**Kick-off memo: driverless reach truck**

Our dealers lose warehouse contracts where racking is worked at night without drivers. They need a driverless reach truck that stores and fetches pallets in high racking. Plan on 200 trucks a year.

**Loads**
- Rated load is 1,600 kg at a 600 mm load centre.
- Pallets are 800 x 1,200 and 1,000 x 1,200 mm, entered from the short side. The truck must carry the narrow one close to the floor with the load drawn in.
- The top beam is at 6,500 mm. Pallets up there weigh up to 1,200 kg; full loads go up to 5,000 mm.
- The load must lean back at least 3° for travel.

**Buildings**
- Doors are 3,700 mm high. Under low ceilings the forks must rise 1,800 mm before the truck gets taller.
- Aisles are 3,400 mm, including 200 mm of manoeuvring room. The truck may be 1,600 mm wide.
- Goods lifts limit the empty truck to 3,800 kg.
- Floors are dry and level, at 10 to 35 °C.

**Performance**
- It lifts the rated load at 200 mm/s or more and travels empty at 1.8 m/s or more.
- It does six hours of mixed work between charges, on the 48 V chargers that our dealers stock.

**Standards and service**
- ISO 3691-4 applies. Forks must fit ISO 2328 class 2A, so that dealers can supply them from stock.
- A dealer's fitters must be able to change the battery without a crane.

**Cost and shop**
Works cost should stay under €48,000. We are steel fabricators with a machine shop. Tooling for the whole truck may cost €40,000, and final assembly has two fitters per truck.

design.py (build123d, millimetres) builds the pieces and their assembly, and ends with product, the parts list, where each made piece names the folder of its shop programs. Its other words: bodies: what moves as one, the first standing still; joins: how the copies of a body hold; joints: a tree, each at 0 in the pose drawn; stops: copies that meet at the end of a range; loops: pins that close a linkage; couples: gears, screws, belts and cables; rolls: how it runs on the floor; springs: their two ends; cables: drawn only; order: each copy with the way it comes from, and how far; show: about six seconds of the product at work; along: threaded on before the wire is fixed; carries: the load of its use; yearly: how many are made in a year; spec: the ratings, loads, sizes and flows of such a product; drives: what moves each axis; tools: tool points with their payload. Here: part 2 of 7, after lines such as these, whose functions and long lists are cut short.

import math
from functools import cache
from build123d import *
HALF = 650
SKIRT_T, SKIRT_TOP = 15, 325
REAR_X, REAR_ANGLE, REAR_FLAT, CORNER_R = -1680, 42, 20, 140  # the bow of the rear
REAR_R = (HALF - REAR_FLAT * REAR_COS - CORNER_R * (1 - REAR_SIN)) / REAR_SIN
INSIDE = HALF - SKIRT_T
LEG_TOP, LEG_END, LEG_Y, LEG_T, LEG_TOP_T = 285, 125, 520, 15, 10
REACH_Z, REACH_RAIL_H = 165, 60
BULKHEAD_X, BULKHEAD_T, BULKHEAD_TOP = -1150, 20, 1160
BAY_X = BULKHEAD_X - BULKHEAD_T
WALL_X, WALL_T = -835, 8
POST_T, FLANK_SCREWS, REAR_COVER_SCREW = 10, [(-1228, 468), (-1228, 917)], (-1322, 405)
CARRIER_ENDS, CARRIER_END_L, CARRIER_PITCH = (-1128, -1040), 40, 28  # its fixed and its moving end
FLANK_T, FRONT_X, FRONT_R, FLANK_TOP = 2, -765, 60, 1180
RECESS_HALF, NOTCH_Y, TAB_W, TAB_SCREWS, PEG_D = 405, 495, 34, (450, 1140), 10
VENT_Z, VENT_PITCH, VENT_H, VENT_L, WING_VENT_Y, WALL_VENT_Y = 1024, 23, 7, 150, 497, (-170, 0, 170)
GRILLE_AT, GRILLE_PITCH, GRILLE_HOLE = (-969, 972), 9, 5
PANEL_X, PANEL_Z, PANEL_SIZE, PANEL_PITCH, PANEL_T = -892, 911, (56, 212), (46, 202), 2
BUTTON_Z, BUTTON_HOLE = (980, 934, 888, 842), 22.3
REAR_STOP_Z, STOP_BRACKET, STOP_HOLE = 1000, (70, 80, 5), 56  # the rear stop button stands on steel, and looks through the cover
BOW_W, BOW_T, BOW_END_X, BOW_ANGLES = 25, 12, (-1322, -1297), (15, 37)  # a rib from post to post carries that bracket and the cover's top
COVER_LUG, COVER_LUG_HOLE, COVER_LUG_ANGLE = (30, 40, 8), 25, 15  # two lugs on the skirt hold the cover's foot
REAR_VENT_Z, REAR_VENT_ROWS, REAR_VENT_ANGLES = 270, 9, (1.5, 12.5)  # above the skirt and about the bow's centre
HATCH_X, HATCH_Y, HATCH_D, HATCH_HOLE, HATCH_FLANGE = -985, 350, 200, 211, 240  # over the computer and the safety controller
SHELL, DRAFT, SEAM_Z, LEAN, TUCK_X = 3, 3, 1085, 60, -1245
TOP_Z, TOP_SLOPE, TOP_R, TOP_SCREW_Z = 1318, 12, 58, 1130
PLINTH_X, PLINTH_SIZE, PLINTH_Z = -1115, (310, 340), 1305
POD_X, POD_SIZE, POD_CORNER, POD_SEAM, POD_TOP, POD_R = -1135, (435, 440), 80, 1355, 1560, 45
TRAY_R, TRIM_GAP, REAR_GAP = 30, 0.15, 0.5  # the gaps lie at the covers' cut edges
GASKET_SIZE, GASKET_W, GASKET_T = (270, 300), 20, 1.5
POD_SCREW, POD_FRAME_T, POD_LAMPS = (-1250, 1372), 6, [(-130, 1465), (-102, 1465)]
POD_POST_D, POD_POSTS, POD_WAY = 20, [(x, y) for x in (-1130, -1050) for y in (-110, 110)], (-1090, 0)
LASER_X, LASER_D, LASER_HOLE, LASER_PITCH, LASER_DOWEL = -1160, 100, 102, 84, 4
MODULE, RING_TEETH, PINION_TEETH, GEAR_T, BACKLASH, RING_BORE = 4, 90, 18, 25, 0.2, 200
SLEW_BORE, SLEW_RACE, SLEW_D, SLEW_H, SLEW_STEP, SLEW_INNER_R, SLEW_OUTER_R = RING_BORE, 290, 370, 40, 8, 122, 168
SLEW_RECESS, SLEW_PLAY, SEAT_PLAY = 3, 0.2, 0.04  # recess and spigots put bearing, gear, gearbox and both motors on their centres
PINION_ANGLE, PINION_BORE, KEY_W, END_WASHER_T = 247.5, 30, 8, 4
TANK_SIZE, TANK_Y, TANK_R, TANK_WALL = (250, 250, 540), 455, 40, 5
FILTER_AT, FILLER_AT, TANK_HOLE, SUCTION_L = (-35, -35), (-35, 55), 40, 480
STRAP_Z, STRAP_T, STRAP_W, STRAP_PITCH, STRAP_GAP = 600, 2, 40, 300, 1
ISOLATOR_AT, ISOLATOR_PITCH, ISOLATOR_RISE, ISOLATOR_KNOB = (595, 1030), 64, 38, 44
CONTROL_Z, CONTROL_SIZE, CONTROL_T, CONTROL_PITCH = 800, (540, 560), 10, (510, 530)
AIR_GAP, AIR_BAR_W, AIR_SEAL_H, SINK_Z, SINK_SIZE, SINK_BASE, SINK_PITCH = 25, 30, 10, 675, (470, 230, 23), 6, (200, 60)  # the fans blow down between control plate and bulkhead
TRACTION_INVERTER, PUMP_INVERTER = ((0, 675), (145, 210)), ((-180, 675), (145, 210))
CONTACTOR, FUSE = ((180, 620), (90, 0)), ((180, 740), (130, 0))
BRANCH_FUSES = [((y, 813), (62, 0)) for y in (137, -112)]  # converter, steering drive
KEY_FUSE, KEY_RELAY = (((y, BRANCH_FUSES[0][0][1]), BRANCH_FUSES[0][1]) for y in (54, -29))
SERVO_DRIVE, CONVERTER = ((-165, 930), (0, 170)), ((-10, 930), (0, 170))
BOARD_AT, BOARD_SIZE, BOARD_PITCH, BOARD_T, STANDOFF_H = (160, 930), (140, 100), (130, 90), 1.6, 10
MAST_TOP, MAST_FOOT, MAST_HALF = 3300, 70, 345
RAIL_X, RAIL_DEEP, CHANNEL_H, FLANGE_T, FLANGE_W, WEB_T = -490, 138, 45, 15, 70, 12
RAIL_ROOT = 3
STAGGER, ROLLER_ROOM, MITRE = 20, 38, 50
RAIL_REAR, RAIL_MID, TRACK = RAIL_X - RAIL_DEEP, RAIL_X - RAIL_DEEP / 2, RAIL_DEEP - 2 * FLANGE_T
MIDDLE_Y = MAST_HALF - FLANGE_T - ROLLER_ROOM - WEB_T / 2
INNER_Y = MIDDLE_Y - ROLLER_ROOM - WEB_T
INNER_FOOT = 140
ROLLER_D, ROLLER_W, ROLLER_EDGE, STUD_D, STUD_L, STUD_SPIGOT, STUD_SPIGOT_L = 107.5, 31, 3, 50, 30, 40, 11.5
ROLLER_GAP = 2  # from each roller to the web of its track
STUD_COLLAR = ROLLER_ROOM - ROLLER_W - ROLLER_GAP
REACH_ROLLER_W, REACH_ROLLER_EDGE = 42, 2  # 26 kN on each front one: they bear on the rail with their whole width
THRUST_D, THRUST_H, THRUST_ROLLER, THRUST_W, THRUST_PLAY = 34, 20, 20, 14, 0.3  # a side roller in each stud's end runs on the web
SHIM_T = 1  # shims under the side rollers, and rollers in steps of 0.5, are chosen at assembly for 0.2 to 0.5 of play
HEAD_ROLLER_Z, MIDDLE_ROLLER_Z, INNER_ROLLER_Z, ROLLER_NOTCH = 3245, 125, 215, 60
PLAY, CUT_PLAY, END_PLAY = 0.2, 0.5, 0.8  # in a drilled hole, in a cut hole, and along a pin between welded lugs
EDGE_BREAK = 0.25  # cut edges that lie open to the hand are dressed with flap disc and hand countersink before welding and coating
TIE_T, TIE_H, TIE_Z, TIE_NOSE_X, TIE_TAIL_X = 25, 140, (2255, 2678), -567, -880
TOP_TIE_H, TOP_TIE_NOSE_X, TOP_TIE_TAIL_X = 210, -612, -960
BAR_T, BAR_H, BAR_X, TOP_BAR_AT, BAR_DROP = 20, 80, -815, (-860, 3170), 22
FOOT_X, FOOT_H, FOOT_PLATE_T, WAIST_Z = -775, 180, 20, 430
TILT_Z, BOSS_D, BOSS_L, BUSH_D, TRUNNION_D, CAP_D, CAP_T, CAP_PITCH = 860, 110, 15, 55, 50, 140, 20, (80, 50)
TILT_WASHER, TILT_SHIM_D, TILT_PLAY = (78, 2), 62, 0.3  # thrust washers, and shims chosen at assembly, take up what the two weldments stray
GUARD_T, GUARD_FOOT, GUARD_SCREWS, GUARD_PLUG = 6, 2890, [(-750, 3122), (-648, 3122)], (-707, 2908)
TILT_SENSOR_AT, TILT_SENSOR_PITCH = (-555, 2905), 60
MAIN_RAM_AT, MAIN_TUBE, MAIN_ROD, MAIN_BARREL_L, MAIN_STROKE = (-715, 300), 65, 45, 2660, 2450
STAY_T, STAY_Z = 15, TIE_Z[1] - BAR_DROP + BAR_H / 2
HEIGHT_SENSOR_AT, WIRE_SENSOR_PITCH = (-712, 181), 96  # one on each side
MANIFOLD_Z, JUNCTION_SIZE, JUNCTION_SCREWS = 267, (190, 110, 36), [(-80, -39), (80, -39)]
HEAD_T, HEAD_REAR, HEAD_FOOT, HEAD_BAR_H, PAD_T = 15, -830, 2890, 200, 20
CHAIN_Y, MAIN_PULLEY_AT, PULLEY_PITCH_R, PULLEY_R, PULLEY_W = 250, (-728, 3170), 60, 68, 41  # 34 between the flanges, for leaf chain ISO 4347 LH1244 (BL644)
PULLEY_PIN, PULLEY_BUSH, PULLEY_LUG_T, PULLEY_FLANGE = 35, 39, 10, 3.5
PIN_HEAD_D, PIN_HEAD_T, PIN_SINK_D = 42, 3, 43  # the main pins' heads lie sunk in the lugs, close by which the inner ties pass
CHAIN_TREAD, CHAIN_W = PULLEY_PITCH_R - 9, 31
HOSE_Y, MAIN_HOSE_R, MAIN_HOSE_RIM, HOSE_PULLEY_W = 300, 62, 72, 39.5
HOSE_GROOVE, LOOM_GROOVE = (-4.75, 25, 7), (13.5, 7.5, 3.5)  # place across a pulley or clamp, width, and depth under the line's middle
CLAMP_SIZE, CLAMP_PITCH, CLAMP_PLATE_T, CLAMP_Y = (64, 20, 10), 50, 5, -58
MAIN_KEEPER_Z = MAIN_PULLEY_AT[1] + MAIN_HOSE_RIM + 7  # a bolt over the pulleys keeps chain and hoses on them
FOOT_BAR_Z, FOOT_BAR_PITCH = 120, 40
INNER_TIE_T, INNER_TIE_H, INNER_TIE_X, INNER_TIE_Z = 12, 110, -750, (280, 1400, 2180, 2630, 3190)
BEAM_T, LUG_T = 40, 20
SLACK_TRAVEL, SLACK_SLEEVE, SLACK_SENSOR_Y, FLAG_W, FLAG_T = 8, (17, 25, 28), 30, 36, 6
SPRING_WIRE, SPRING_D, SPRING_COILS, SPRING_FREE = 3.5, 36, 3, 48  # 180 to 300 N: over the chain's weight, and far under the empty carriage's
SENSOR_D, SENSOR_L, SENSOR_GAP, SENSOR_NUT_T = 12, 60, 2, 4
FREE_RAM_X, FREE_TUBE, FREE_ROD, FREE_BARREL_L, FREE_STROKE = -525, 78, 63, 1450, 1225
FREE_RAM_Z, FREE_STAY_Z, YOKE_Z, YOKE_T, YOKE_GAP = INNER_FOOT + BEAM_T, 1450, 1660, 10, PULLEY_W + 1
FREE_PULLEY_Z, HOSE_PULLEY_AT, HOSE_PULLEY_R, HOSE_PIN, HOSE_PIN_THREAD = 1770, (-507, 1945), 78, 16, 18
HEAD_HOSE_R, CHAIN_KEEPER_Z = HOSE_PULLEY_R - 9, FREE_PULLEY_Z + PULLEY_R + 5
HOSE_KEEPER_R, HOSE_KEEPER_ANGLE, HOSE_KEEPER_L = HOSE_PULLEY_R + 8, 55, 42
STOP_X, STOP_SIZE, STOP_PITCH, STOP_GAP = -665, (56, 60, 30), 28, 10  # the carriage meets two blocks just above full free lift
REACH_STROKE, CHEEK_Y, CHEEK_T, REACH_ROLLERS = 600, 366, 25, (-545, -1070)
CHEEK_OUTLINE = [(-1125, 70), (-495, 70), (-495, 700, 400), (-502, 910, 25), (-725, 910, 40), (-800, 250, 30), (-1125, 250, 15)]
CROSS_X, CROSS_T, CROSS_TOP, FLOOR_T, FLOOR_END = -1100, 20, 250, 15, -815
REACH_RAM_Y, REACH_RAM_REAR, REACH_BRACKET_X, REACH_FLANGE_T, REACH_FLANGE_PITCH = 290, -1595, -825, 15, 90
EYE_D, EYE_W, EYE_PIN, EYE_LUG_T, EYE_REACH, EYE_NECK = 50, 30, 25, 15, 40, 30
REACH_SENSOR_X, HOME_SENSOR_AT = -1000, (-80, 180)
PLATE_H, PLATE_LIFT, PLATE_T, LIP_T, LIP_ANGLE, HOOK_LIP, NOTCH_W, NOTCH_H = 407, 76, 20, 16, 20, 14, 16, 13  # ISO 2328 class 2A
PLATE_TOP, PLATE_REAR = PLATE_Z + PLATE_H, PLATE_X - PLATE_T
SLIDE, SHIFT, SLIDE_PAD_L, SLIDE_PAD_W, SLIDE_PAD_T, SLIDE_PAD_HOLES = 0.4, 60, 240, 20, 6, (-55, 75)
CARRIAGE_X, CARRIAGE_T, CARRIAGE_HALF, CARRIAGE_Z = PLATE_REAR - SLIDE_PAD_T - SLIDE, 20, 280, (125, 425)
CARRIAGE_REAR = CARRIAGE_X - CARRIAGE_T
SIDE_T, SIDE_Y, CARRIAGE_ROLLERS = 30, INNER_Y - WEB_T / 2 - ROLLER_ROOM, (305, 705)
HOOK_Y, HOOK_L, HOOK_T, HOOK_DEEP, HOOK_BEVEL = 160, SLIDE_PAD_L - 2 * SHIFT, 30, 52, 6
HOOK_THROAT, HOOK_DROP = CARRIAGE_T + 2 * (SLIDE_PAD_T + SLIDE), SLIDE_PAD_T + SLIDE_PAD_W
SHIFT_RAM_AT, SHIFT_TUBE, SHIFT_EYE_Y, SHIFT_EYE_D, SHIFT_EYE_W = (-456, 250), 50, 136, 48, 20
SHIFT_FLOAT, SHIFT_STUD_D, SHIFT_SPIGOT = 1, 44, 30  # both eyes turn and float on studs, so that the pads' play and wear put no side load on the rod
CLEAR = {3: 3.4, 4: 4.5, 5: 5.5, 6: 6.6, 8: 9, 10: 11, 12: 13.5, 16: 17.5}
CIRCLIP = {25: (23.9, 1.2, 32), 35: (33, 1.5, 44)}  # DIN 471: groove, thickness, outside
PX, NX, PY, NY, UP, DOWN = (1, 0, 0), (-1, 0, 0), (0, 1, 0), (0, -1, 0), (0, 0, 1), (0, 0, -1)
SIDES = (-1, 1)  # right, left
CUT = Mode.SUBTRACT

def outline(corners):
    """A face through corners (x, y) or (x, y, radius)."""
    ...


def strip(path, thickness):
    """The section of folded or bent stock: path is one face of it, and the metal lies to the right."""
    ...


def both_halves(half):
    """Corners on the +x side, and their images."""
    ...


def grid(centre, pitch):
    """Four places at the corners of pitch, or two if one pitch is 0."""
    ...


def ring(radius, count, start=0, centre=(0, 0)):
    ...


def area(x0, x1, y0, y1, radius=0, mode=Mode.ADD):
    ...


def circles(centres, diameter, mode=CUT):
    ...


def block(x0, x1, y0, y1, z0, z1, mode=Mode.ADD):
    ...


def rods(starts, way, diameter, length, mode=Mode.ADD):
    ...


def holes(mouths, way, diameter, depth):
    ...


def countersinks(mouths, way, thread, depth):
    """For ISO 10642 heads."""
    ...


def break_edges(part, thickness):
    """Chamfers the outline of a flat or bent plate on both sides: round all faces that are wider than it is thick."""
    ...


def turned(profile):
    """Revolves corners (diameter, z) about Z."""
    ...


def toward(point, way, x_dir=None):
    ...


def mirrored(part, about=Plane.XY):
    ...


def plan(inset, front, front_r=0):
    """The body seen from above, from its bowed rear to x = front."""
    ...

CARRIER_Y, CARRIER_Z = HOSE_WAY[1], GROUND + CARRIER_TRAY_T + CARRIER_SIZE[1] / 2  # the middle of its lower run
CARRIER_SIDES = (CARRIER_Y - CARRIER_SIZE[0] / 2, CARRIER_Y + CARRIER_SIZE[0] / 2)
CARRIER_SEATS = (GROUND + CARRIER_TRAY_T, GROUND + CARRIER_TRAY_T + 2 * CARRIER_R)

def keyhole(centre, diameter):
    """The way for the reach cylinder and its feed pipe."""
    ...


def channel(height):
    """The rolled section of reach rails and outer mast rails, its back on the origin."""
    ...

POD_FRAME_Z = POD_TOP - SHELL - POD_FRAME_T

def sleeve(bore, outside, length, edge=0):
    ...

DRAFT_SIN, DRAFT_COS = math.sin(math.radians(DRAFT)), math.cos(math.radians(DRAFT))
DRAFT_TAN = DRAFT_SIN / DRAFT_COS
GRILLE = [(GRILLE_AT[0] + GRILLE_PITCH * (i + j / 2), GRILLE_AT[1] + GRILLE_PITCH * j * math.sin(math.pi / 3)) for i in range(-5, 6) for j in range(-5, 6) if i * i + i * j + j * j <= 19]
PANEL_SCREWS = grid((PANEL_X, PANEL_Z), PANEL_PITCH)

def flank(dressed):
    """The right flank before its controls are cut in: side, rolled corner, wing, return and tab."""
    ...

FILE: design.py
def make_flank_right(dressed=True):
    with BuildPart() as cover:
        add(flank(dressed))
        with BuildSketch(Plane.XZ.offset(HALF)):
            circles(GRILLE, GRILLE_HOLE, Mode.ADD)
            circles(PANEL_SCREWS, CLEAR[4], Mode.ADD)
            with Locations((PANEL_X, PANEL_Z)):
                RectangleRounded(PANEL_PITCH[0] - 10, PANEL_PITCH[1] - 18, 4)
        extrude(amount=-FLANK_T, mode=CUT)
        if dressed:
            grille = cover.edges().filter_by(GeomType.CIRCLE).filter_by(lambda edge: math.isclose(2 * edge.radius, GRILLE_HOLE))
            chamfer(grille.group_by(Axis.Y)[0], EDGE_BREAK)
    return cover.part


def make_flank_left(dressed=True):
    with BuildPart() as cover:
        add(flank(dressed).mirror(Plane.XZ))
        holes([(PANEL_X, HALF, BUTTON_Z[0])], NY, BUTTON_HOLE, FLANK_T)
        holes([(BULKHEAD_X + ISOLATOR_RISE, HALF, ISOLATOR_AT[1])], NY, ISOLATOR_KNOB + 4, FLANK_T)
    return cover.part


def make_button_panel():
    with BuildPart() as panel:
        with BuildSketch():
            RectangleRounded(*PANEL_SIZE, 3)
            circles([(0, z - PANEL_Z) for z in BUTTON_Z], BUTTON_HOLE)
            circles(grid((0, 0), PANEL_PITCH), CLEAR[4])
        extrude(amount=PANEL_T)
    return panel.part


REAR_WAY = Vector(LEAN, 0, SEAM_Z - SKIRT_TOP).normalized()
REAR_OUT = Vector(-REAR_WAY.Z, 0, REAR_WAY.X)
REAR_FOOT, BOW_INSET = Vector(REAR_X + FLANK_T, 0, SKIRT_TOP), FLANK_T + SHELL
COVER_LUG_DEEP = COVER_LUG[2] + COVER_LUG[0] ** 2 / 8 / (REAR_R - BOW_INSET)


def rear_section(z):
    """Carries the body's plan up the rear cover's slope, to height z at its middle."""
    return Location(Plane(REAR_FOOT + REAR_WAY * (z - SKIRT_TOP) / REAR_WAY.Z, x_dir=-REAR_OUT, z_dir=REAR_WAY)) * Pos(-REAR_FOOT.X, 0, 0)


def round_bow(angle):
    """In the plan, on the inside of the rear cover: z points outward and y up."""
    return Location((REAR_X + REAR_R, 0, 0), (0, 0, angle)) * toward((BOW_INSET - REAR_R, 0, 0), NX, NY)


def cover_lug_place(angle):
    """It stands on the skirt and leans with the cover, whose curve its outer face just clears."""
    face = Plane(rear_section(SKIRT_TOP) * round_bow(angle) * Pos(0, 0, -COVER_LUG_DEEP))
    return toward(face.origin + REAR_WAY * (SKIRT_TOP - face.origin.Z) / REAR_WAY.Z, face.z_dir, Vector(UP).cross(face.z_dir))


BOW = rear_section(REAR_STOP_Z) * Pos(0, 0, STOP_BRACKET[1] / 2)
BOW_HOLES = [Pos(0, 0, BOW_T / 2) * round_bow(s * angle) for s in SIDES for angle in BOW_ANGLES]
COVER_LUGS = [cover_lug_place(s * COVER_LUG_ANGLE) for s in SIDES]
COVER_LUG_LEAN = math.degrees(math.asin(Plane(COVER_LUGS[0]).z_dir.Z))
REAR_FIXINGS = [*(BOW * place for place in BOW_HOLES), *(place * Pos(0, COVER_LUG_HOLE, COVER_LUG_DEEP) for place in COVER_LUGS)]
REAR_STOP = rear_section(REAR_STOP_Z) * round_bow(0) * Pos(0, 0, -1)


def make_cover_bow():
    """Its ends are welded inside the cover posts."""
    notch, end = BOW_END_X
    with BuildPart() as bow:
        with BuildSketch():
            add(plan(BOW_INSET, end))
            add(plan(BOW_INSET + BOW_W, 0), mode=CUT)
            for s in SIDES:
                area(notch, 0, s * INSIDE, s * HALF, mode=CUT)
        extrude(amount=BOW_T)
        for place in BOW_HOLES:
            holes([place.position], -Plane(place).z_dir, 6, 20)
    return bow.part


def make_stop_bracket():
    wide, high, thick = STOP_BRACKET
    with BuildPart() as bracket:
        with BuildSketch():
            add(outline(both_halves([(wide / 2, -high / 2, 10), (wide / 2, high / 2)])))
            circles([(0, 0)], BUTTON_HOLE)
        extrude(amount=thick)
    return bracket.part


def make_cover_lug():
    wide, high, thick = COVER_LUG
    with BuildPart() as lug:
        with BuildSketch(Plane.YZ):
            add(outline([(0, 0), (high, 0), (high, thick), (-thick * math.tan(math.radians(COVER_LUG_LEAN)), thick)]))
        extrude(amount=wide / 2, both=True)
        holes([(0, COVER_LUG_HOLE, 0)], UP, 6, thick)
    return lug.part


def make_rear_cover():
    """It leans forward from the top of the skirt. Its sides slide in behind the flanks, and it is screwed to the posts, the bow and the skirt's lugs."""
    bow = Plane(REAR_FOOT - REAR_OUT * (REAR_R - FLANK_T), x_dir=REAR_OUT, z_dir=REAR_WAY)
    with BuildPart() as cover:
        with BuildSketch(Plane(rear_section(SKIRT_TOP))):
            add(plan(FLANK_T, 0))
            add(plan(BOW_INSET, 0), mode=CUT)
        extrude(amount=SEAM_Z)
        block(REAR_X, TUCK_X, -HALF, HALF, SKIRT_TOP + REAR_GAP, SEAM_Z - REAR_GAP, Mode.INTERSECT)
        for s in SIDES:
            holes([(REAR_COVER_SCREW[0], s * HALF, REAR_COVER_SCREW[1])], (0, -s, 0), CLEAR[6], 2 * SHELL)
        holes([REAR_STOP.position], REAR_OUT, STOP_HOLE, 2 * SHELL)
        for place in REAR_FIXINGS:
            holes([(place * Pos(0, 0, -1)).position], Plane(place).z_dir, 8, 2 * SHELL)
        for start in (REAR_VENT_ANGLES[0], -REAR_VENT_ANGLES[1]):  # the cooling air leaves here
            with BuildSketch(Plane(bow.origin, x_dir=REAR_OUT.rotate(Axis((0, 0, 0), REAR_WAY), start), z_dir=-bow.y_dir.rotate(Axis((0, 0, 0), REAR_WAY), start))):
                with Locations(*[(REAR_R, REAR_VENT_Z + k * VENT_PITCH) for k in range(REAR_VENT_ROWS)]):
                    Rectangle(20, VENT_H)
            revolve(axis=Axis(bow.origin, REAR_WAY), revolution_arc=REAR_VENT_ANGLES[1] - REAR_VENT_ANGLES[0], mode=CUT)
    return cover.part


def top_side(z, wall=0):
    """Half the width of the top cover at height z."""
    return HALF - FLANK_T - wall / DRAFT_COS - (z - SEAM_Z) * DRAFT_TAN


TOP_WAY = Vector(UP).rotate(Axis.Y, -TOP_SLOPE)
HATCHES = [Vector(HATCH_X, s * HATCH_Y, TOP_Z + (HATCH_X - FRONT_X + FRONT_R) * math.tan(math.radians(TOP_SLOPE))) for s in SIDES]


@cache
def top_body(wall, below=0):
    """The sloping top with its plinth and its recess for the mast, wall inside its skin."""
    base, inset = SEAM_Z - below, HALF - top_side(SEAM_Z - below, wall)
    slope = Plane((FRONT_X - FRONT_R, 0, TOP_Z), z_dir=TOP_WAY).offset(-wall)
    with BuildPart() as body:
        extrude(Pos(LEAN, 0, base) * plan(inset, FRONT_X - LEAN - inset, TOP_R + 22 - inset), 260 + below, taper=DRAFT)
        split(bisect_by=slope, keep=Keep.BOTTOM)
        fillet(body.faces().sort_by(Axis(slope.origin, slope.z_dir))[-1].edges(), TOP_R - wall)
        with BuildSketch(Plane.XY.offset(TOP_Z + 40)):
            spread = wall / DRAFT_COS + (TOP_Z + 40 - SEAM_Z) * DRAFT_TAN
            area(WALL_X - WALL_T - 3 - spread, 0, -RECESS_HALF - 1 - spread, RECESS_HALF + 1 + spread, 8 + spread)
        extrude(amount=base - TOP_Z - 45, taper=DRAFT, mode=CUT)
        fillet(body.edges(Select.NEW).filter_by(lambda e: e.center().Z > base + 1), 10 - wall)
        with BuildSketch(Plane.XY.offset(SEAM_Z + 60)):
            grow = (PLINTH_Z - SEAM_Z - 60) * DRAFT_TAN - wall / DRAFT_COS
            with Locations((PLINTH_X, 0)):
                RectangleRounded(PLINTH_SIZE[0] + 2 * grow, PLINTH_SIZE[1] + 2 * grow, 60 + grow)
        extrude(amount=PLINTH_Z - wall - SEAM_Z - 60, taper=DRAFT)
        fillet(body.edges(Select.NEW), 4 + wall)
        fillet(body.faces().filter_by(Plane.XY).sort_by(Axis.Z)[-1].edges(), 10 - wall)
    return body.part


def pod_ways(z, depth):
    holes([(x, y, z) for x, y in POD_POSTS], DOWN, POD_POST_D + 2, depth)
    holes([(*POD_WAY, z)], DOWN, 40, depth)


TOP_FIXINGS = [((BAY_X + BULKHEAD_T / 2, s * top_side(TOP_SCREW_Z, SHELL), TOP_SCREW_Z), Vector(0, s * DRAFT_COS, DRAFT_SIN)) for s in SIDES]


def make_top_cover():
    with BuildPart() as cover:
        add(top_body(0, -TRIM_GAP))
        add(top_body(SHELL, 20), mode=CUT)
        pod_ways(PLINTH_Z, SHELL)
        holes(HATCHES, -TOP_WAY, HATCH_HOLE, SHELL)
        for point, way in TOP_FIXINGS:
            holes([point], way, 8, SHELL)
    return cover.part


def pod_body(height, radius, wall, below=0):
    """Half of the pod, from the seam at z = 0, wall inside its skin."""
    grow = below * DRAFT_TAN - wall / DRAFT_COS
    with BuildPart() as body:
        with BuildSketch(Plane.XY.offset(-below)):
            RectangleRounded(POD_SIZE[0] + 2 * grow, POD_SIZE[1] + 2 * grow, POD_CORNER + grow)
        extrude(amount=height + below - wall, taper=DRAFT)
        fillet(body.faces().sort_by(Axis.Z)[-1].edges(), radius - wall)
    return body.part


def pod_side(size, z, wall=0):
    return size / 2 - wall / DRAFT_COS - (z - POD_SEAM) * DRAFT_TAN


POD_HALF, TRAY_HALF = (POD_TOP - POD_SEAM, POD_R), (POD_SEAM - PLINTH_Z - GASKET_T, TRAY_R)
POD_FIXINGS = [(Vector(POD_SCREW[0], s * pod_side(POD_SIZE[1], POD_SCREW[1], SHELL), POD_SCREW[1]), Vector(0, s * DRAFT_COS, DRAFT_SIN)) for s in SIDES]
LAMPS = [(Vector(POD_X + pod_side(POD_SIZE[0], z), y, z), Vector(DRAFT_COS, 0, DRAFT_SIN)) for y, z in POD_LAMPS]
LASER_SCREWS, LASER_DOWELS = ring(LASER_PITCH / 2, 3, 0, (LASER_X, 0)), ring(LASER_PITCH / 2, 2, 90, (LASER_X, 0))
LASER_Z = POD_TOP - SHELL  # it stands on the steel frame, and the pod lifts off over it
POD_AT = Vector(POD_X, 0, POD_SEAM)


def make_pod():
    with BuildPart() as pod:
        add(pod_body(*POD_HALF, 0, -TRIM_GAP))
        add(pod_body(*POD_HALF, SHELL, 10), mode=CUT)
        holes([Vector(LASER_X, 0, POD_TOP) - POD_AT], DOWN, LASER_HOLE, SHELL)
        for point, way in POD_FIXINGS:
            holes([point - POD_AT], way, CLEAR[6], SHELL)
        for point, way in LAMPS:
            holes([point - POD_AT], -way, 12.2, SHELL)
    return pod.part


def make_pod_tray():
    """Drawn bottom up, as it lies on its tool."""
    with BuildPart() as tray:
        add(pod_body(*TRAY_HALF, 0, -TRIM_GAP))
        add(pod_body(*TRAY_HALF, SHELL, 10), mode=CUT)
        with Locations((-POD_X, 0, 0)):
            pod_ways(TRAY_HALF[0], SHELL)
    return tray.part


def make_pod_frame():
    top, foot = POD_TOP - SHELL, POD_SEAM + 4
    knee, toe = (pod_side(POD_SIZE[1], z, SHELL) for z in (top, foot))
    with BuildPart() as frame:
        section = strip([(-toe, foot), (-knee, top, POD_R - SHELL + 1), (knee, top, POD_R - SHELL + 1), (toe, foot)], POD_FRAME_T)
        extrude(Plane.YZ.offset(POD_SCREW[0]) * section, 20, both=True)
        with BuildSketch(Plane.XY.offset(POD_FRAME_Z)):
            area(POD_SCREW[0] - 20, POD_POSTS[-1][0] + 25, -140, 140, 10)
        extrude(amount=POD_FRAME_T)
        countersinks([(x, y, top) for x, y in POD_POSTS], DOWN, 6, POD_FRAME_T)
        holes([(x, y, top) for x, y in LASER_SCREWS], DOWN, 6, POD_FRAME_T)
        holes([(x, y, top) for x, y in LASER_DOWELS], DOWN, LASER_DOWEL, POD_FRAME_T)  # reamed H7
        holes([(LASER_X, 0, top)], DOWN, 30, POD_FRAME_T)
        for point, way in POD_FIXINGS:
            holes([point], -way, 6, POD_FRAME_T)
    return frame.part


# Steering gears


def gear(teeth):
    """Involute teeth of 20 degrees, one of them on +x."""
    pitch, pressure = MODULE * teeth / 2, math.radians(20)
    base, root, tip = pitch * math.cos(pressure), pitch - 1.25 * MODULE, pitch + MODULE
    involute = lambda a: math.tan(a) - a
    half = lambda r: (math.pi * MODULE / 2 - BACKLASH) / (2 * pitch) + involute(pressure) - involute(math.acos(min(base / r, 1)))
    spot = lambda r, a: (r * math.cos(a), r * math.sin(a))
    start = max(base, root)
    radii = [start + (tip - start) * f for f in (0, 0.1, 0.3, 0.6, 1)]
    with BuildSketch() as wheel:
        with BuildLine():
            for k in range(teeth):
                middle, step = 2 * math.pi * k / teeth, 2 * math.pi / teeth
                for s in SIDES:
                    Spline(*[spot(r, middle + s * half(r)) for r in radii])
                    if root < base:
                        Line(spot(root, middle + s * half(base)), spot(base, middle + s * half(base)))
                Line(spot(tip, middle - half(tip)), spot(tip, middle + half(tip)))
                Line(spot(root, middle + half(start)), spot(root, middle + step - half(start)))
        make_face()
        if root < base:
            fillet(wheel.vertices().filter_by(lambda v: Vector(v).length < root + 0.1), 0.55 * MODULE)
    return wheel.sketch


def ring_blank(stock):
    with BuildPart() as blank:
        with BuildSketch():
            Circle(MODULE * (RING_TEETH + 2) / 2)
            circles([(0, 0)], RING_BORE - 2 * stock)
            circles(ring(SLEW_INNER_R, 8, 22.5 - RING_PHASE), CLEAR[12])
        extrude(amount=GEAR_T)
    return blank.part


def make_ring_gear():
    with BuildPart() as wheel:
        extrude(gear(RING_TEETH), GEAR_T)
        holes([(0, 0, 0)], UP, RING_BORE + SEAT_PLAY, GEAR_T)
        holes(ring(SLEW_INNER_R, 8, 22.5 - RING_PHASE), UP, CLEAR[12], GEAR_T)
    return wheel.part


RING_PHASE = (PINION_ANGLE + 180 / RING_TEETH) % (360 / RING_TEETH)  # a gap faces the pinion
KEYWAY_W, KEYWAY_TO = KEY_W + 0.08, PINION_BORE / 2 + 3.3  # DIN 6885, width D10, so that it still takes the key once it is hardened


def make_pinion():
    with BuildPart() as pinion:
        extrude(gear(PINION_TEETH), GEAR_T)
        holes([(0, 0, 0)], UP, PINION_BORE + 0.02, GEAR_T)
        block(0, KEYWAY_TO, -KEYWAY_W / 2, KEYWAY_W / 2, 0, GEAR_T, CUT)
    return pinion.part


# Oil tank and controls


def tank_body(wall):
    with BuildPart() as body:
        Box(*(v - 2 * wall for v in TANK_SIZE))
        fillet(body.edges(), TANK_R - wall)
    return body.part


def make_tank():
    with BuildPart() as tank:
        add(tank_body(0))
        add(tank_body(TANK_WALL), mode=CUT)
        holes([(*p, TANK_SIZE[2] / 2) for p in (FILTER_AT, FILLER_AT)], DOWN, TANK_HOLE, TANK_WALL)
    return tank.part


def make_tank_strap():
    half, foot, rear = TANK_SIZE[1] / 2, STRAP_PITCH / 2 + 14, -TANK_SIZE[0]
    with BuildPart() as strap:
        path = [(-STRAP_GAP, -foot), (-STRAP_GAP, -half, 2 * STRAP_T), (rear, -half, TANK_R), (rear, half, TANK_R), (-STRAP_GAP, half, 2 * STRAP_T), (-STRAP_GAP, foot)]
        extrude(strip(path[::-1], STRAP_T), STRAP_W / 2, both=True)
        holes([(-STRAP_GAP, s * STRAP_PITCH / 2, 0) for s in SIDES], NX, CLEAR[8], STRAP_T)
    return strap.part


CONTROL_UNITS = (TRACTION_INVERTER, PUMP_INVERTER, CONTACTOR, FUSE, *BRANCH_FUSES, KEY_FUSE, KEY_RELAY, SERVO_DRIVE, CONVERTER)


def make_control_plate():
    with BuildPart() as plate:
        with BuildSketch():
            with Locations((0, CONTROL_Z)):
                RectangleRounded(*CONTROL_SIZE, 8)
            area(-SINK_SIZE[0] / 2, SINK_SIZE[0] / 2, 0, SINK_Z - SINK_SIZE[1] / 2 - 5, 8, CUT)  # lets the air out over the motors
            circles(grid((0, CONTROL_Z), CONTROL_PITCH), CLEAR[8])
            circles([p for unit in (*CONTROL_UNITS, ((0, SINK_Z), SINK_PITCH)) for p in grid(*unit)], 6)
            circles(grid(BOARD_AT, BOARD_PITCH), 3)
        extrude(amount=CONTROL_T)
    return plate.part


def make_valve_board():
    with BuildPart() as board:
        with BuildSketch():
            Rectangle(*BOARD_SIZE)
            circles(grid((0, 0), BOARD_PITCH), 3.2)
        extrude(amount=BOARD_T)
    return board.part


# Roller studs, pins and pulleys


def stud(collar, collar_d, length=STUD_L, bolted=False):
    """z = 0 is the face that bears on the rail or plate. A welded spigot is bevelled for its seam, which is ground flush."""
    journal, seat, end = STUD_D + 0.02, THRUST_D - 0.06, collar + length
    floor, (back, bevel) = end - THRUST_H - SHIM_T, (FLANGE_T - 0.5, 1) if bolted else (STUD_SPIGOT_L, 5)
    middle = [(16, floor), (16, -back)] if bolted else [(20, floor), (20, floor - 2), (0, floor - 8), (0, -back)]
    with BuildPart() as part:
        turned([(STUD_SPIGOT - 2 * bevel, -back), (STUD_SPIGOT, bevel - back), (STUD_SPIGOT, 0), (collar_d, 0), (collar_d, collar), (journal, collar), (journal, end - 1.5),
                (journal - 2, end), (seat + 1, end), (seat, end - 0.5), (seat, floor), *middle])
    return part.part


REACH_COLLAR, REACH_EXTRA = LEG_Y - FLANGE_T - ROLLER_GAP - REACH_ROLLER_W - CHEEK_Y - CHEEK_T, REACH_ROLLER_W - ROLLER_W
THRUST_SEAT, THRUST_Z = STUD_L - THRUST_H, ROLLER_ROOM - STUD_COLLAR - THRUST_PLAY - THRUST_ROLLER / 2  # from the collar


def make_roller_stud():
    return stud(STUD_COLLAR, 64)


def make_head_stud():
    return stud(STUD_COLLAR, 64, bolted=True)


def make_reach_stud():
    return stud(REACH_COLLAR, 80, STUD_L + REACH_EXTRA)


def make_roller_race(width=ROLLER_W):
    return sleeve(STUD_D, 66, width, 1)


def make_roller(width=ROLLER_W, edge=ROLLER_EDGE):
    with BuildPart() as roller:
        turned([(66.1, 0), (ROLLER_D, 0, edge), (ROLLER_D, width, edge), (66.1, width)])
    return roller.part


def make_thrust_housing():
    with BuildPart() as housing:
        turned([(0, THRUST_SEAT), (THRUST_D - 1, THRUST_SEAT), (THRUST_D, THRUST_SEAT + 0.5), (THRUST_D, STUD_L), (0, STUD_L)])
        holes([(-THRUST_W / 2 - 0.1, 0, THRUST_Z)], PX, THRUST_ROLLER + 0.1, THRUST_W + 0.2)
    return housing.part


def make_thrust_roller():
    with BuildPart() as roller:
        rods([(-THRUST_W / 2, 0, THRUST_Z)], PX, THRUST_ROLLER, THRUST_W)
    return roller.part


def pin(diameter, grip, head_d, head_l, stock=0):
    """Headed, with a circlip groove at grip from the head. stock is left on the shank for grinding."""
    groove, clip, _ = CIRCLIP[diameter]
    shank, end = diameter - 0.05 + stock, grip + clip + 2.6
    with BuildPart() as part:
        turned([(0, -head_l), (head_d - 2, -head_l), (head_d, 1 - head_l), (head_d, 0), (shank, 0), (shank, grip), (groove, grip), (groove, grip + clip + 0.1),
                (shank, grip + clip + 0.1), (shank, end - 0.8 - stock / 2), (shank - 1.6 - stock, end), (0, end)])
    return part.part


EYE_HOLE, EYE_HALF = EYE_PIN + 0.25, EYE_W / 2 + CUT_PLAY + EYE_LUG_T
HEAD_Y = MIDDLE_Y + FLANGE_W / 2
PULLEY_LUG_Y = CHAIN_Y - PULLEY_W / 2 - 0.5 - PULLEY_LUG_T
HOSE_PULLEY_Y = CHAIN_Y + PULLEY_W / 2 + 0.5
MAIN_PIN_Y = PULLEY_LUG_Y + PIN_HEAD_T
YOKE_HALF = YOKE_GAP / 2 + YOKE_T
EYE_GRIP, MAIN_GRIP, YOKE_GRIP = (grip + END_PLAY for grip in (2 * EYE_HALF, HEAD_Y + HEAD_T - MAIN_PIN_Y, 2 * YOKE_HALF))


SHIFT_GRIP, SHIFT_SHOULDER = SHIFT_EYE_W + 2 * SHIFT_FLOAT, SHIFT_RAM_AT[0] + SHIFT_EYE_W / 2 + SHIFT_FLOAT

def shift_stud(face, thickness):
    """For an eye of the shift cylinder; z = 0 is the eye's shoulder. Its spigot is welded through the plate whose rear face is at x = face, and ground flush."""
    (groove, clip, _), seat, journal = CIRCLIP[EYE_PIN], SHIFT_SHOULDER - face, EYE_PIN - 0.05
    foot, end = seat - thickness + 0.5, SHIFT_GRIP + clip + 2.6
    with BuildPart() as part:
        turned([(0, foot), (SHIFT_SPIGOT - 10, foot), (SHIFT_SPIGOT, foot + 5), (SHIFT_SPIGOT, seat), (SHIFT_STUD_D, seat), (SHIFT_STUD_D, 0), (journal, 0, SHIFT_FLOAT), (journal, SHIFT_GRIP),
                (groove, SHIFT_GRIP), (groove, SHIFT_GRIP + clip + 0.1), (journal, SHIFT_GRIP + clip + 0.1), (journal, end - 0.8), (journal - 1.6, end), (0, end)])
    return part.part


def make_shift_base_stud():
    return shift_stud(CARRIAGE_REAR, CARRIAGE_T)


def make_shift_rod_stud():
    return shift_stud(PLATE_REAR, PLATE_T)


def make_cylinder_pin():
    return pin(EYE_PIN, EYE_GRIP, 34, 5)


def make_main_pin(stock=0):
    return pin(PULLEY_PIN, MAIN_GRIP, PIN_HEAD_D, PIN_HEAD_T, stock)


def make_yoke_pin(stock=0):
    return pin(PULLEY_PIN, YOKE_GRIP, 42, 4, stock)


def circlip(diameter):
    groove, thickness, outside = CIRCLIP[diameter]
    with BuildPart() as clip:
        turned([(groove, 0), (outside, 0), (outside, thickness), (groove, thickness)])
        block(0, outside, -1.5, 1.5, 0, thickness, CUT)
    return clip.part


def pulley(bore, radius, width, grooves, stock=0):
    """Each groove is its two walls and the radius of its tread."""
    edge = 0.5 + stock / 2
    rim = [corner for near, far, tread in grooves for corner in ((2 * radius, near), (2 * tread, near), (2 * tread, far), (2 * radius, far))]
    with BuildPart() as part:
        turned([(bore - stock, edge), (bore + 1, 0), (2 * radius, 0), *rim, (2 * radius, width), (bore + 1, width), (bore - stock, width - edge)])
    return part.part


def hose_grooves(width, pitch_r):
    """One for the hose and one for the loom, at the pulley's outer end."""
    middle = width - HOSE_PULLEY_W / 2
    return [(middle + at - wide / 2, middle + at + wide / 2, pitch_r - deep) for at, wide, deep in (HOSE_GROOVE, LOOM_GROOVE)]


PULLEY_SEAT, MAIN_HOSE_PULLEY_W = PULLEY_BUSH - 0.02, HOSE_Y + HOSE_PULLEY_W / 2 - HOSE_PULLEY_Y
CHAIN_GROOVES = [(PULLEY_FLANGE, PULLEY_W - PULLEY_FLANGE, CHAIN_TREAD)]
MAIN_GROOVES, HEAD_GROOVES = hose_grooves(MAIN_HOSE_PULLEY_W, MAIN_HOSE_R), hose_grooves(HOSE_PULLEY_W, HEAD_HOSE_R)


def make_chain_pulley(stock=0):
    return pulley(PULLEY_SEAT, PULLEY_R, PULLEY_W, CHAIN_GROOVES, stock)


def make_hose_pulley():
    return pulley(PULLEY_PIN + PLAY, MAIN_HOSE_RIM, MAIN_HOSE_PULLEY_W, MAIN_GROOVES)


def make_head_pulley():
    return pulley(HOSE_PIN + PLAY, HOSE_PULLEY_R, HOSE_PULLEY_W, HEAD_GROOVES)


def make_pulley_bush():
    return sleeve(PULLEY_PIN + 0.03, PULLEY_BUSH, PULLEY_W - 1)


# Reach carriage


def make_reach_cheek(dressed=True):
    """The trunnion's seat is drilled and reamed after welding, in line with the other cheek's."""
    with BuildPart() as cheek:
        with BuildSketch():
            add(outline(CHEEK_OUTLINE))
            circles([(RAIL_MID, TILT_Z)], TRUNNION_D)
            circles(grid((RAIL_MID, TILT_Z), CAP_PITCH), 12)
            circles([(x, REACH_Z) for x in REACH_ROLLERS], STUD_SPIGOT + CUT_PLAY)
        extrude(amount=CHEEK_T)
        if dressed:
            break_edges(cheek.part, CHEEK_T)
    return cheek.part


def make_reach_cross_plate(dressed=True):
    with BuildPart() as plate:
        with BuildSketch():
            area(-CHEEK_Y, CHEEK_Y, MAST_FOOT, CROSS_TOP)
            keyhole((REACH_RAM_Y, REACH_Z), 70)
            circles([(0, MAST_FOOT + FLOOR_T + 45)], 24)  # the reach sensor's wire
            circles([HOME_SENSOR_AT], SENSOR_D + CUT_PLAY)
        extrude(amount=CROSS_T)
        if dressed:
            break_edges(plate.part, CROSS_T)
    return plate.part


def make_reach_floor(dressed=True):
    with BuildPart() as floor:
        with BuildSketch():
            area(CROSS_X, FLOOR_END, -CHEEK_Y, CHEEK_Y)
            circles(grid((REACH_SENSOR_X, 0), (0, WIRE_SENSOR_PITCH)), 6)
        extrude(amount=FLOOR_T)
        if dressed:
            break_edges(floor.part, FLOOR_T)
    return floor.part


def make_reach_bracket():
    with BuildPart() as bracket:
        with BuildSketch():
            low = MAST_FOOT + FLOOR_T
            add(outline([(REACH_RAM_Y - 80, low), (CHEEK_Y, low), (CHEEK_Y, CROSS_TOP - 15), (REACH_RAM_Y - 55, CROSS_TOP - 15, 20)]))
        extrude(amount=CROSS_T)
    return bracket.part


def make_carrier_shelf():
    """On the tail of the left cheek, for the energy chain's moving end."""
    with BuildPart() as shelf:
        with BuildSketch():
            area(CARRIER_ENDS[1] - CARRIER_END_L / 2, CARRIER_ENDS[1] + CARRIER_END_L / 2, CHEEK_Y, CARRIER_SIDES[1], 4)
            circles(grid((CARRIER_ENDS[1], CARRIER_Y), (0, CARRIER_PITCH)), 6)
        extrude(amount=CARRIER_SEATS[1] - CROSS_TOP)
    return shelf.part


def make_cylinder_lug():
    """Its pin on the origin, its foot toward -x."""
    with BuildPart() as lug:
        with BuildSketch():
            Circle(EYE_D / 2 + 2)
            add(outline([(-EYE_REACH, -38), (0, -EYE_D / 2 - 2), (0, EYE_D / 2 + 2), (-EYE_REACH, 38)]))
            circles([(0, 0)], EYE_HOLE)
        extrude(amount=EYE_LUG_T)
    return lug.part


def make_trunnion():
    tip, journal = CHEEK_Y + CHEEK_T - MAST_HALF - 1, TRUNNION_D - 0.08
    with BuildPart() as cap:
        turned([(0, CAP_T), (CAP_D - 4, CAP_T), (CAP_D, CAP_T - 2), (CAP_D, 0), (journal, 0), (journal, 1.5 - tip), (journal - 2, -tip), (0, -tip)])
        holes(grid((0, 0), CAP_PITCH), UP, CLEAR[12], CAP_T)
    return cap.part


# Outer mast


def outer_rail(dressed):
    """Along z, with +x forward and the web's back on y = 0. The mitre makes room for the head roller."""
    with BuildPart() as rail:
        extrude(Plane.XY.offset(MAST_FOOT) * channel(CHANNEL_H), MAST_TOP - MAST_FOOT)
        split(bisect_by=Plane((RAIL_DEEP / 2, 0, MAST_TOP), z_dir=Vector(UP).rotate(Axis.Y, -MITRE)), keep=Keep.BOTTOM)
        if dressed:
            chamfer(rail.edges().group_by(Axis.Z)[0], EDGE_BREAK)
    return rail.part


def make_outer_rail_right(dressed=True):
    with BuildPart() as rail:
        add(outer_rail(dressed))
        holes([(x - RAIL_MID, 0, z) for x, z in grid(TILT_SENSOR_AT, (TILT_SENSOR_PITCH, 0))], PY, 5, FLANGE_T)
    return rail.part


def make_outer_rail_left(dressed=True):
    return mirrored(outer_rail(dressed), Plane.YZ)


def make_rail_head():
    """Carries the web on to the top, over the mitre. The head stud drops into its slot once the stages are in, and bears on the slot's sides."""
    with BuildPart() as head:
        with BuildSketch():
            add(outline([(RAIL_REAR, MAST_TOP - RAIL_DEEP * math.tan(math.radians(MITRE))), (RAIL_X, MAST_TOP), (RAIL_REAR, MAST_TOP)]))
            with Locations((RAIL_MID - STAGGER, MAST_TOP)):
                SlotCenterToCenter(2 * (MAST_TOP - HEAD_ROLLER_Z), STUD_SPIGOT + CUT_PLAY, 90, mode=CUT)
        extrude(amount=FLANGE_T)
    return head.part


def tie(nose, tail, height, slant):
    """Round in front, raked behind, about z = 0."""
    circles([(nose, 0)], height, Mode.ADD)
    add(outline([(nose, -height / 2), (nose, height / 2), (tail + slant, height / 2, 45), (tail, -height / 5, height / 4), (tail + slant / 4, -height / 2, height / 5)]))


def make_tie_plate(dressed=True):
    with BuildPart() as plate:
        with BuildSketch():
            tie(TIE_NOSE_X, TIE_TAIL_X + 12, TIE_H, 76)
        extrude(amount=TIE_T)
        if dressed:
            break_edges(plate.part, TIE_T)
    return plate.part


TOP_TIE_Z = MAST_TOP - TOP_TIE_H / 2
HEAD_SCREW_AT, HEAD_SCREW_D, HEAD_SCREW_SINK = (RAIL_MID - STAGGER, HEAD_ROLLER_Z - TOP_TIE_Z), 26, 17


def top_tie_plate(sunk_from=None, dressed=True):
    """sunk_from is the face that takes the head of the stud's screw: 1 for the top, -1 for the underside."""
    with BuildPart() as plate:
        with BuildSketch():
            tie(TOP_TIE_NOSE_X, TOP_TIE_TAIL_X + 12, TOP_TIE_H, 110)
            circles([HEAD_SCREW_AT], CLEAR[16])
            circles([(x, z - TOP_TIE_Z) for x, z in GUARD_SCREWS], CLEAR[5])
        extrude(amount=TIE_T)
        if sunk_from:
            holes([(*HEAD_SCREW_AT, TIE_T * (sunk_from > 0))], (0, 0, -sunk_from), HEAD_SCREW_D, HEAD_SCREW_SINK)
        if dressed:
            break_edges(plate.part, TIE_T)
    return plate.part


def make_top_tie_plate_right():
    return top_tie_plate(1)


def make_top_tie_plate_left():
    return top_tie_plate(-1)


def flat_bar(thickness, width, length):
    """Sawn stock along y, about its middle: thickness along x, width along z."""
    with BuildPart() as bar:
        Box(thickness, length, width)
    return bar.part


def make_tie_bar():
    return flat_bar(BAR_T, BAR_H, 2 * MAST_HALF)


FOOT_BARS_Z = (MAST_FOOT + (FOOT_H + FOOT_PLATE_T) / 2, WAIST_Z + FOOT_H / 2)


def make_foot_bar():
    """The lower one carries the hose manifold; the upper one, turned over, carries the junction box."""
    with BuildPart() as bar:
        add(flat_bar(BAR_T, FOOT_H - FOOT_PLATE_T, 2 * MAST_HALF))
        holes([(-BAR_T / 2, u, MANIFOLD_Z + v - FOOT_BARS_Z[0]) for u, v in JUNCTION_SCREWS], PX, 8, BAR_T)
    return bar.part


def make_foot_side():
    with BuildPart() as side:
        with BuildSketch():
            add(outline([(FOOT_X, 0), (RAIL_X - 25, 0, 30), (RAIL_X - 25, FOOT_H, 30), (FOOT_X, FOOT_H)]))
        extrude(amount=BOSS_L)
    return side.part


def make_foot_plate(dressed=True):
    with BuildPart() as plate:
        with BuildSketch():
            area(FOOT_X, RAIL_REAR - STAGGER - BAR_T - 4, -MAST_HALF, MAST_HALF)
            circles(grid((MAIN_RAM_AT[0], 0), (0, 2 * MAIN_RAM_AT[1])), CLEAR[16])
            circles([(x, s * y) for s in SIDES for x, y in grid(HEIGHT_SENSOR_AT, (0, WIRE_SENSOR_PITCH))], 6)
        extrude(amount=FOOT_PLATE_T)
        if dressed:
            break_edges(plate.part, FOOT_PLATE_T)
    return plate.part


def make_trunnion_boss(stock=0):
    """stock is left in the bush's seat, which is bored in line with the other boss's after welding."""
    with BuildPart() as boss:
        seat = BUSH_D - 0.02
        mouth = [(seat - 2 * stock, BOSS_L)] if stock else [(seat + 1, BOSS_L), (seat, BOSS_L - 0.5)]
        turned([(seat - 2 * stock, 0), (BOSS_D, 0), (BOSS_D, BOSS_L - 1), (BOSS_D - 2, BOSS_L), *mouth])
    return boss.part


TILT_SHIM_T = CHEEK_Y - MAST_HALF - BOSS_L - TILT_WASHER[1] - TILT_PLAY


def make_trunnion_bush():
    return sleeve(TRUNNION_D + 0.03, BUSH_D, BOSS_L)


CHAIN_FRONT, CHAIN_REAR = MAIN_PULLEY_AT[0] + PULLEY_PITCH_R, MAIN_PULLEY_AT[0] - PULLEY_PITCH_R
HOSE_FRONT, HOSE_REAR = MAIN_PULLEY_AT[0] + MAIN_HOSE_R, MAIN_PULLEY_AT[0] - MAIN_HOSE_R


def hose_window(x, y):
    """Under a hose clamp."""
    area(x - CLAMP_SIZE[2], x + CLAMP_SIZE[2], y - HOSE_PULLEY_W / 2, y + HOSE_PULLEY_W / 2, 6, CUT)


def make_ram_stay():
    """Steadies a main ram and takes the fixed ends of its chain and hoses. It is open in front, where the hoses travel."""
    horn, sensor = MAIN_RAM_AT[0] + 15, CHAIN_Y - SLACK_SENSOR_Y
    with BuildPart() as stay:
        with BuildSketch():
            add(outline([(BAR_X - BAR_T, sensor - 18), (CHAIN_REAR + 22, sensor - 18, 10), (CHAIN_REAR + 26, CHAIN_Y - 26, 10),
                         (horn, MAIN_RAM_AT[1] - 45, 10), (horn, MAST_HALF), (BAR_X - BAR_T, MAST_HALF)]))
            circles([MAIN_RAM_AT], MAIN_TUBE + 0.5)
            circles([(CHAIN_REAR, CHAIN_Y)], CLEAR[16])
            circles([(CHAIN_REAR, sensor)], SENSOR_D + CUT_PLAY)
            hose_window(HOSE_REAR, HOSE_Y)
        extrude(amount=STAY_T)
    return stay.part


def make_anchor_flag():
    """The spring's seat, clamped between sleeve and nut, with its tail under the sensor. The chain keeps the anchor from turning."""
    with BuildPart() as flag:
        with BuildSketch():
            area(-FLAG_W / 2, FLAG_W / 2, -FLAG_W / 2, SLACK_SENSOR_Y + SENSOR_D, 3)
            circles([(0, 0)], 16 + CUT_PLAY)
        extrude(amount=FLAG_T)
    return flag.part


def make_anchor_spring():
    return sleeve(SPRING_D - 2 * SPRING_WIRE, SPRING_D, SLACK_SLEEVE[2])


def make_clamp_plate():
    with BuildPart() as plate:
        with BuildSketch():
            Rectangle(*CLAMP_SIZE[:2])
            circles(grid((0, 0), (CLAMP_PITCH, 0)), 5)
        extrude(amount=CLAMP_PLATE_T)
    return plate.part


def make_pulley_guard(dressed=True):
    with BuildPart() as guard:
        with BuildSketch():
            front, rear, top = RAIL_REAR - 3, HEAD_REAR - 5, GUARD_SCREWS[0][1] + 20
            add(outline([(front, GUARD_FOOT), (front, top), (rear, top), (rear, GUARD_FOOT + 45, 20), (rear + 45, GUARD_FOOT, 20)]))
            circles(GUARD_SCREWS, 5)
            circles([GUARD_PLUG], 6)  # a spare fixing point for a cable clip, shut by its screw
        extrude(amount=GUARD_T)
        if dressed:
            break_edges(guard.part, GUARD_T)
    return guard.part


# Middle and inner mast


def i_rail(foot, studs):
    """A left rail along z, about the middle of its rolled section. A stud is its x, its z and the side of its roller, for which the nearer flange is notched out to the rail's end."""
    track, web, edge = TRACK / 2, WEB_T / 2, FLANGE_W / 2
    with BuildPart() as rail:
        with BuildSketch(Plane.XY.offset(foot)):
            add(outline(both_halves([(track, -web, RAIL_ROOT), (track, -edge), (RAIL_DEEP / 2, -edge), (RAIL_DEEP / 2, edge), (track, edge), (track, web, RAIL_ROOT)])))
        extrude(amount=MAST_TOP - foot)
        for x, z, side in studs:
            flange = math.copysign(1, x)
            with BuildSketch(Plane.YZ.offset(flange * (track - RAIL_ROOT))):
                area(side * web, side * FLANGE_W, *((0, z + ROLLER_NOTCH) if z < MAST_TOP / 2 else (z - ROLLER_NOTCH, MAST_TOP + 20)), 8)
            extrude(amount=flange * 2 * FLANGE_T, mode=CUT)
            holes([(x, -web, z)], PY, STUD_SPIGOT + CUT_PLAY, WEB_T)
    return rail.part


FOOT_BAR_HOLES = [(-RAIL_DEEP / 2, s * FOOT_BAR_PITCH / 2, FOOT_BAR_Z) for s in SIDES]


@cache
def make_middle_rail_left():
    with BuildPart() as rail:
        add(i_rail(MAST_FOOT, [(STAGGER, MIDDLE_ROLLER_Z, 1), (STAGGER, HEAD_ROLLER_Z, -1)]))
        holes(FOOT_BAR_HOLES, PX, 12, FLANGE_T)
    return rail.part


def make_middle_rail_right():
    return mirrored(make_middle_rail_left(), Plane.XZ)


@cache
def make_inner_rail_left():
    return i_rail(INNER_FOOT, [(-STAGGER, INNER_ROLLER_Z, 1)])


def make_inner_rail_right():
    return mirrored(make_inner_rail_left(), Plane.XZ)


FOOT_BAR_SCREWS = [s * MIDDLE_Y + t * FOOT_BAR_PITCH / 2 for s in SIDES for t in SIDES]


def make_middle_foot_bar():
    """Bolted on after the inner stage has come in from below."""
    with BuildPart() as bar:
        add(flat_bar(BAR_T, BAR_H, 2 * HEAD_Y))
        holes([(-BAR_T / 2, y, 0) for y in FOOT_BAR_SCREWS], PX, CLEAR[12], BAR_T)
    return bar.part


def make_head_bar():
    return flat_bar(HEAD_T, HEAD_BAR_H, 2 * HEAD_Y)


def make_head_plate(dressed=True):
    with BuildPart() as plate:
        with BuildSketch():
            front = RAIL_REAR - STAGGER + FLANGE_T - 3
            add(outline([(front, HEAD_FOOT), (front, MAST_TOP - 10), (HEAD_REAR, MAST_TOP - 10), (HEAD_REAR, HEAD_FOOT + 60, 20), (HEAD_REAR + 60, HEAD_FOOT, 20)]))
            circles([MAIN_PULLEY_AT], PULLEY_PIN + CUT_PLAY)
            circles([(MAIN_PULLEY_AT[0], MAIN_KEEPER_Z)], 10)
        extrude(amount=HEAD_T)
        if dressed:
            break_edges(plate.part, HEAD_T)
    return plate.part


def make_pulley_lug(sunk=True):
    """Its pin on the origin, its foot toward -x; z = 0 is the face that takes the pin's head."""
    foot = HEAD_REAR + HEAD_T - MAIN_PULLEY_AT[0]
    with BuildPart() as lug:
        with BuildSketch():
            Circle(40)
            add(outline([(0, -40), (0, 40), (foot, 70), (foot, -70)]))
            circles([(0, 0)], PULLEY_PIN + CUT_PLAY)
        extrude(amount=PULLEY_LUG_T)
        if sunk:
            holes([(0, 0, 0)], UP, PIN_SINK_D, PIN_HEAD_T)
    return lug.part


def make_ram_pad():
    with BuildPart() as pad:
        with BuildSketch():
            reach = HEAD_Y - MAIN_RAM_AT[1]
            add(outline(both_halves([(30, -26, 10), (34, reach)])))
            circles([(0, 0)], CLEAR[16])
        extrude(amount=PAD_T)
    return pad.part


INNER_TIE_Y = INNER_Y - FLANGE_W / 2 + INNER_TIE_T


def make_inner_tie(dressed=True):
    with BuildPart() as part:
        bend = 4 * INNER_TIE_T
        path = [(RAIL_REAR, -INNER_TIE_Y), (INNER_TIE_X, -INNER_TIE_Y, bend), (INNER_TIE_X, INNER_TIE_Y, bend), (RAIL_REAR, INNER_TIE_Y)]
        extrude(strip(path, INNER_TIE_T), INNER_TIE_H)
        if dressed:
            break_edges(part.part, INNER_TIE_T)
    return part.part


STOP_Z = CARRIAGE_ROLLERS[1] + 50 + 2 * FREE_STROKE + STOP_GAP + STOP_SIZE[1] / 2


def make_inner_top_tie(dressed=True):
    with BuildPart() as part:
        add(make_inner_tie(dressed))
        for s in SIDES:
            holes([(x, s * INNER_TIE_Y, z - INNER_TIE_Z[-1]) for x, z in grid((STOP_X, STOP_Z), (STOP_PITCH, 0))], (0, -s, 0), 12, INNER_TIE_T)
    return part.part


def make_carriage_stop():
    with BuildPart() as stop:
        block(-STOP_SIZE[0] / 2, STOP_SIZE[0] / 2, -STOP_SIZE[1] / 2, STOP_SIZE[1] / 2, 0, STOP_SIZE[2])
        holes(grid((0, 0), (STOP_PITCH, 0)), UP, CLEAR[12], STOP_SIZE[2])
    return stop.part


def make_ram_beam():
    web_face, flange_edge = INNER_Y - WEB_T / 2, INNER_Y - FLANGE_W / 2 - 2
    with BuildPart() as beam:
        with BuildSketch():
            area(RAIL_REAR + 3, RAIL_X + 2, -flange_edge, flange_edge)
            area(RAIL_MID - TRACK / 2 + RAIL_ROOT + 1, RAIL_MID + TRACK / 2 - RAIL_ROOT - 1, -web_face, web_face)
            circles([(FREE_RAM_X, 0), (FREE_RAM_X - PULLEY_PITCH_R, 0)], CLEAR[16])  # the ram's foot, and the fixed end of its chain
        extrude(amount=BEAM_T)
    return beam.part


def make_free_ram_stay():
    """Open in front, where the carriage's chain lug passes."""
    rear = INNER_TIE_X + INNER_TIE_T
    with BuildPart() as stay:
        with BuildSketch():
            add(outline([(rear, -110), (FREE_RAM_X + 24, -90, 15), (FREE_RAM_X + 24, 90, 15), (rear, 110)]))
            circles([(FREE_RAM_X, 0)], FREE_TUBE + 0.5)
            area(FREE_RAM_X - PULLEY_PITCH_R - 16, FREE_RAM_X, -PULLEY_W / 2, PULLEY_W / 2, 5, CUT)  # lets the chain through
            hose_window(HOSE_PULLEY_AT[0] - HEAD_HOSE_R, CLAMP_Y)
        extrude(amount=INNER_TIE_T)
    return stay.part


HEAD_HOSE_Y = -YOKE_HALF - 0.3 - HOSE_PULLEY_W / 2
HOSE_KEEPER_AT = ring(HOSE_KEEPER_R, 1, HOSE_KEEPER_ANGLE, HOSE_PULLEY_AT)[0]


def make_inner_chain_lug():
    """On the left leg of the lowest tie; its end carries the plate of the hose clamp."""
    front, end = HOSE_FRONT + CLAMP_SIZE[2] + CLAMP_PLATE_T, HOSE_Y - CLAMP_SIZE[0] / 2
    with BuildPart() as lug:
        with BuildSketch():
            add(outline([(CHAIN_FRONT - 30, INNER_TIE_Y), (CHAIN_FRONT + 30, INNER_TIE_Y), (front, CHAIN_Y - 4, 20), (front, end), (CHAIN_FRONT - 18, end, 8)]))
            circles([(CHAIN_FRONT, CHAIN_Y)], CLEAR[16])
        extrude(amount=LUG_T)
    return lug.part


def make_carriage_chain_lug():
    """The anchor's hole on the origin, the carriage plate toward -y, the sensor toward +x."""
    root = FREE_RAM_X + PULLEY_PITCH_R - CARRIAGE_REAR
    with BuildPart() as lug:
        with BuildSketch():
            add(outline([(-32, root), (SLACK_SENSOR_Y + 22, root), (SLACK_SENSOR_Y + 12, 18, 8), (-17, 18, 8)]))
            circles([(0, 0)], CLEAR[16])
            circles([(SLACK_SENSOR_Y, 0)], SENSOR_D + CUT_PLAY)
        extrude(amount=LUG_T)
    return lug.part


def make_yoke_base():
    with BuildPart() as base:
        with BuildSketch():
            RectangleRounded(70, 2 * YOKE_HALF + 16, 5)
            circles([(0, 0)], CLEAR[16])
        extrude(amount=PAD_T)
    return base.part


def make_yoke_plate(dressed=True):
    with BuildPart() as plate:
        with BuildSketch():
            (x, z), (ear_x, ear_z), low = HOSE_PULLEY_AT, HOSE_KEEPER_AT, YOKE_Z + PAD_T
            ear = [(x + 26, z, 40), (ear_x + 20, ear_z + 2, 8), (ear_x - 6, ear_z + 20, 8), (x - 32, z + 10, 40)]
            add(outline([(FREE_RAM_X - 32, low), (FREE_RAM_X + 32, low), (FREE_RAM_X + 42, FREE_PULLEY_Z, 100), *ear, (FREE_RAM_X - 42, FREE_PULLEY_Z, 100)]))
            circles([(FREE_RAM_X, FREE_PULLEY_Z)], PULLEY_PIN + CUT_PLAY)
            circles([HOSE_PULLEY_AT], 12)
            circles([HOSE_KEEPER_AT], 8)
        extrude(amount=YOKE_T)
        if dressed:
            break_edges(plate.part, YOKE_T)
    return plate.part


def make_chain_keeper():
    """Bridges the yoke just over the chain, so that a slack chain stays on its pulley."""
    with BuildPart() as keeper:
        with BuildSketch():
            area(-28, 42, -YOKE_GAP / 2, YOKE_GAP / 2)
            circles([(0, 0)], 26)  # for the yoke's screw
        extrude(amount=YOKE_T)
    return keeper.part


# Fork carriage, side shift and forks

SHIFT_WAY, HANG_LIFT = SHIFT_TUBE / 2 + 2, HOOK_DROP + 2  # half the window for the cylinder; the fork plate is hung on from so much higher
SIDE_NECK = PLATE_REAR - HOOK_DEEP - 4
PAD_Z = (CARRIAGE_Z[1] - SLIDE_PAD_W / 2, CARRIAGE_Z[0] + SLIDE_PAD_W / 2)
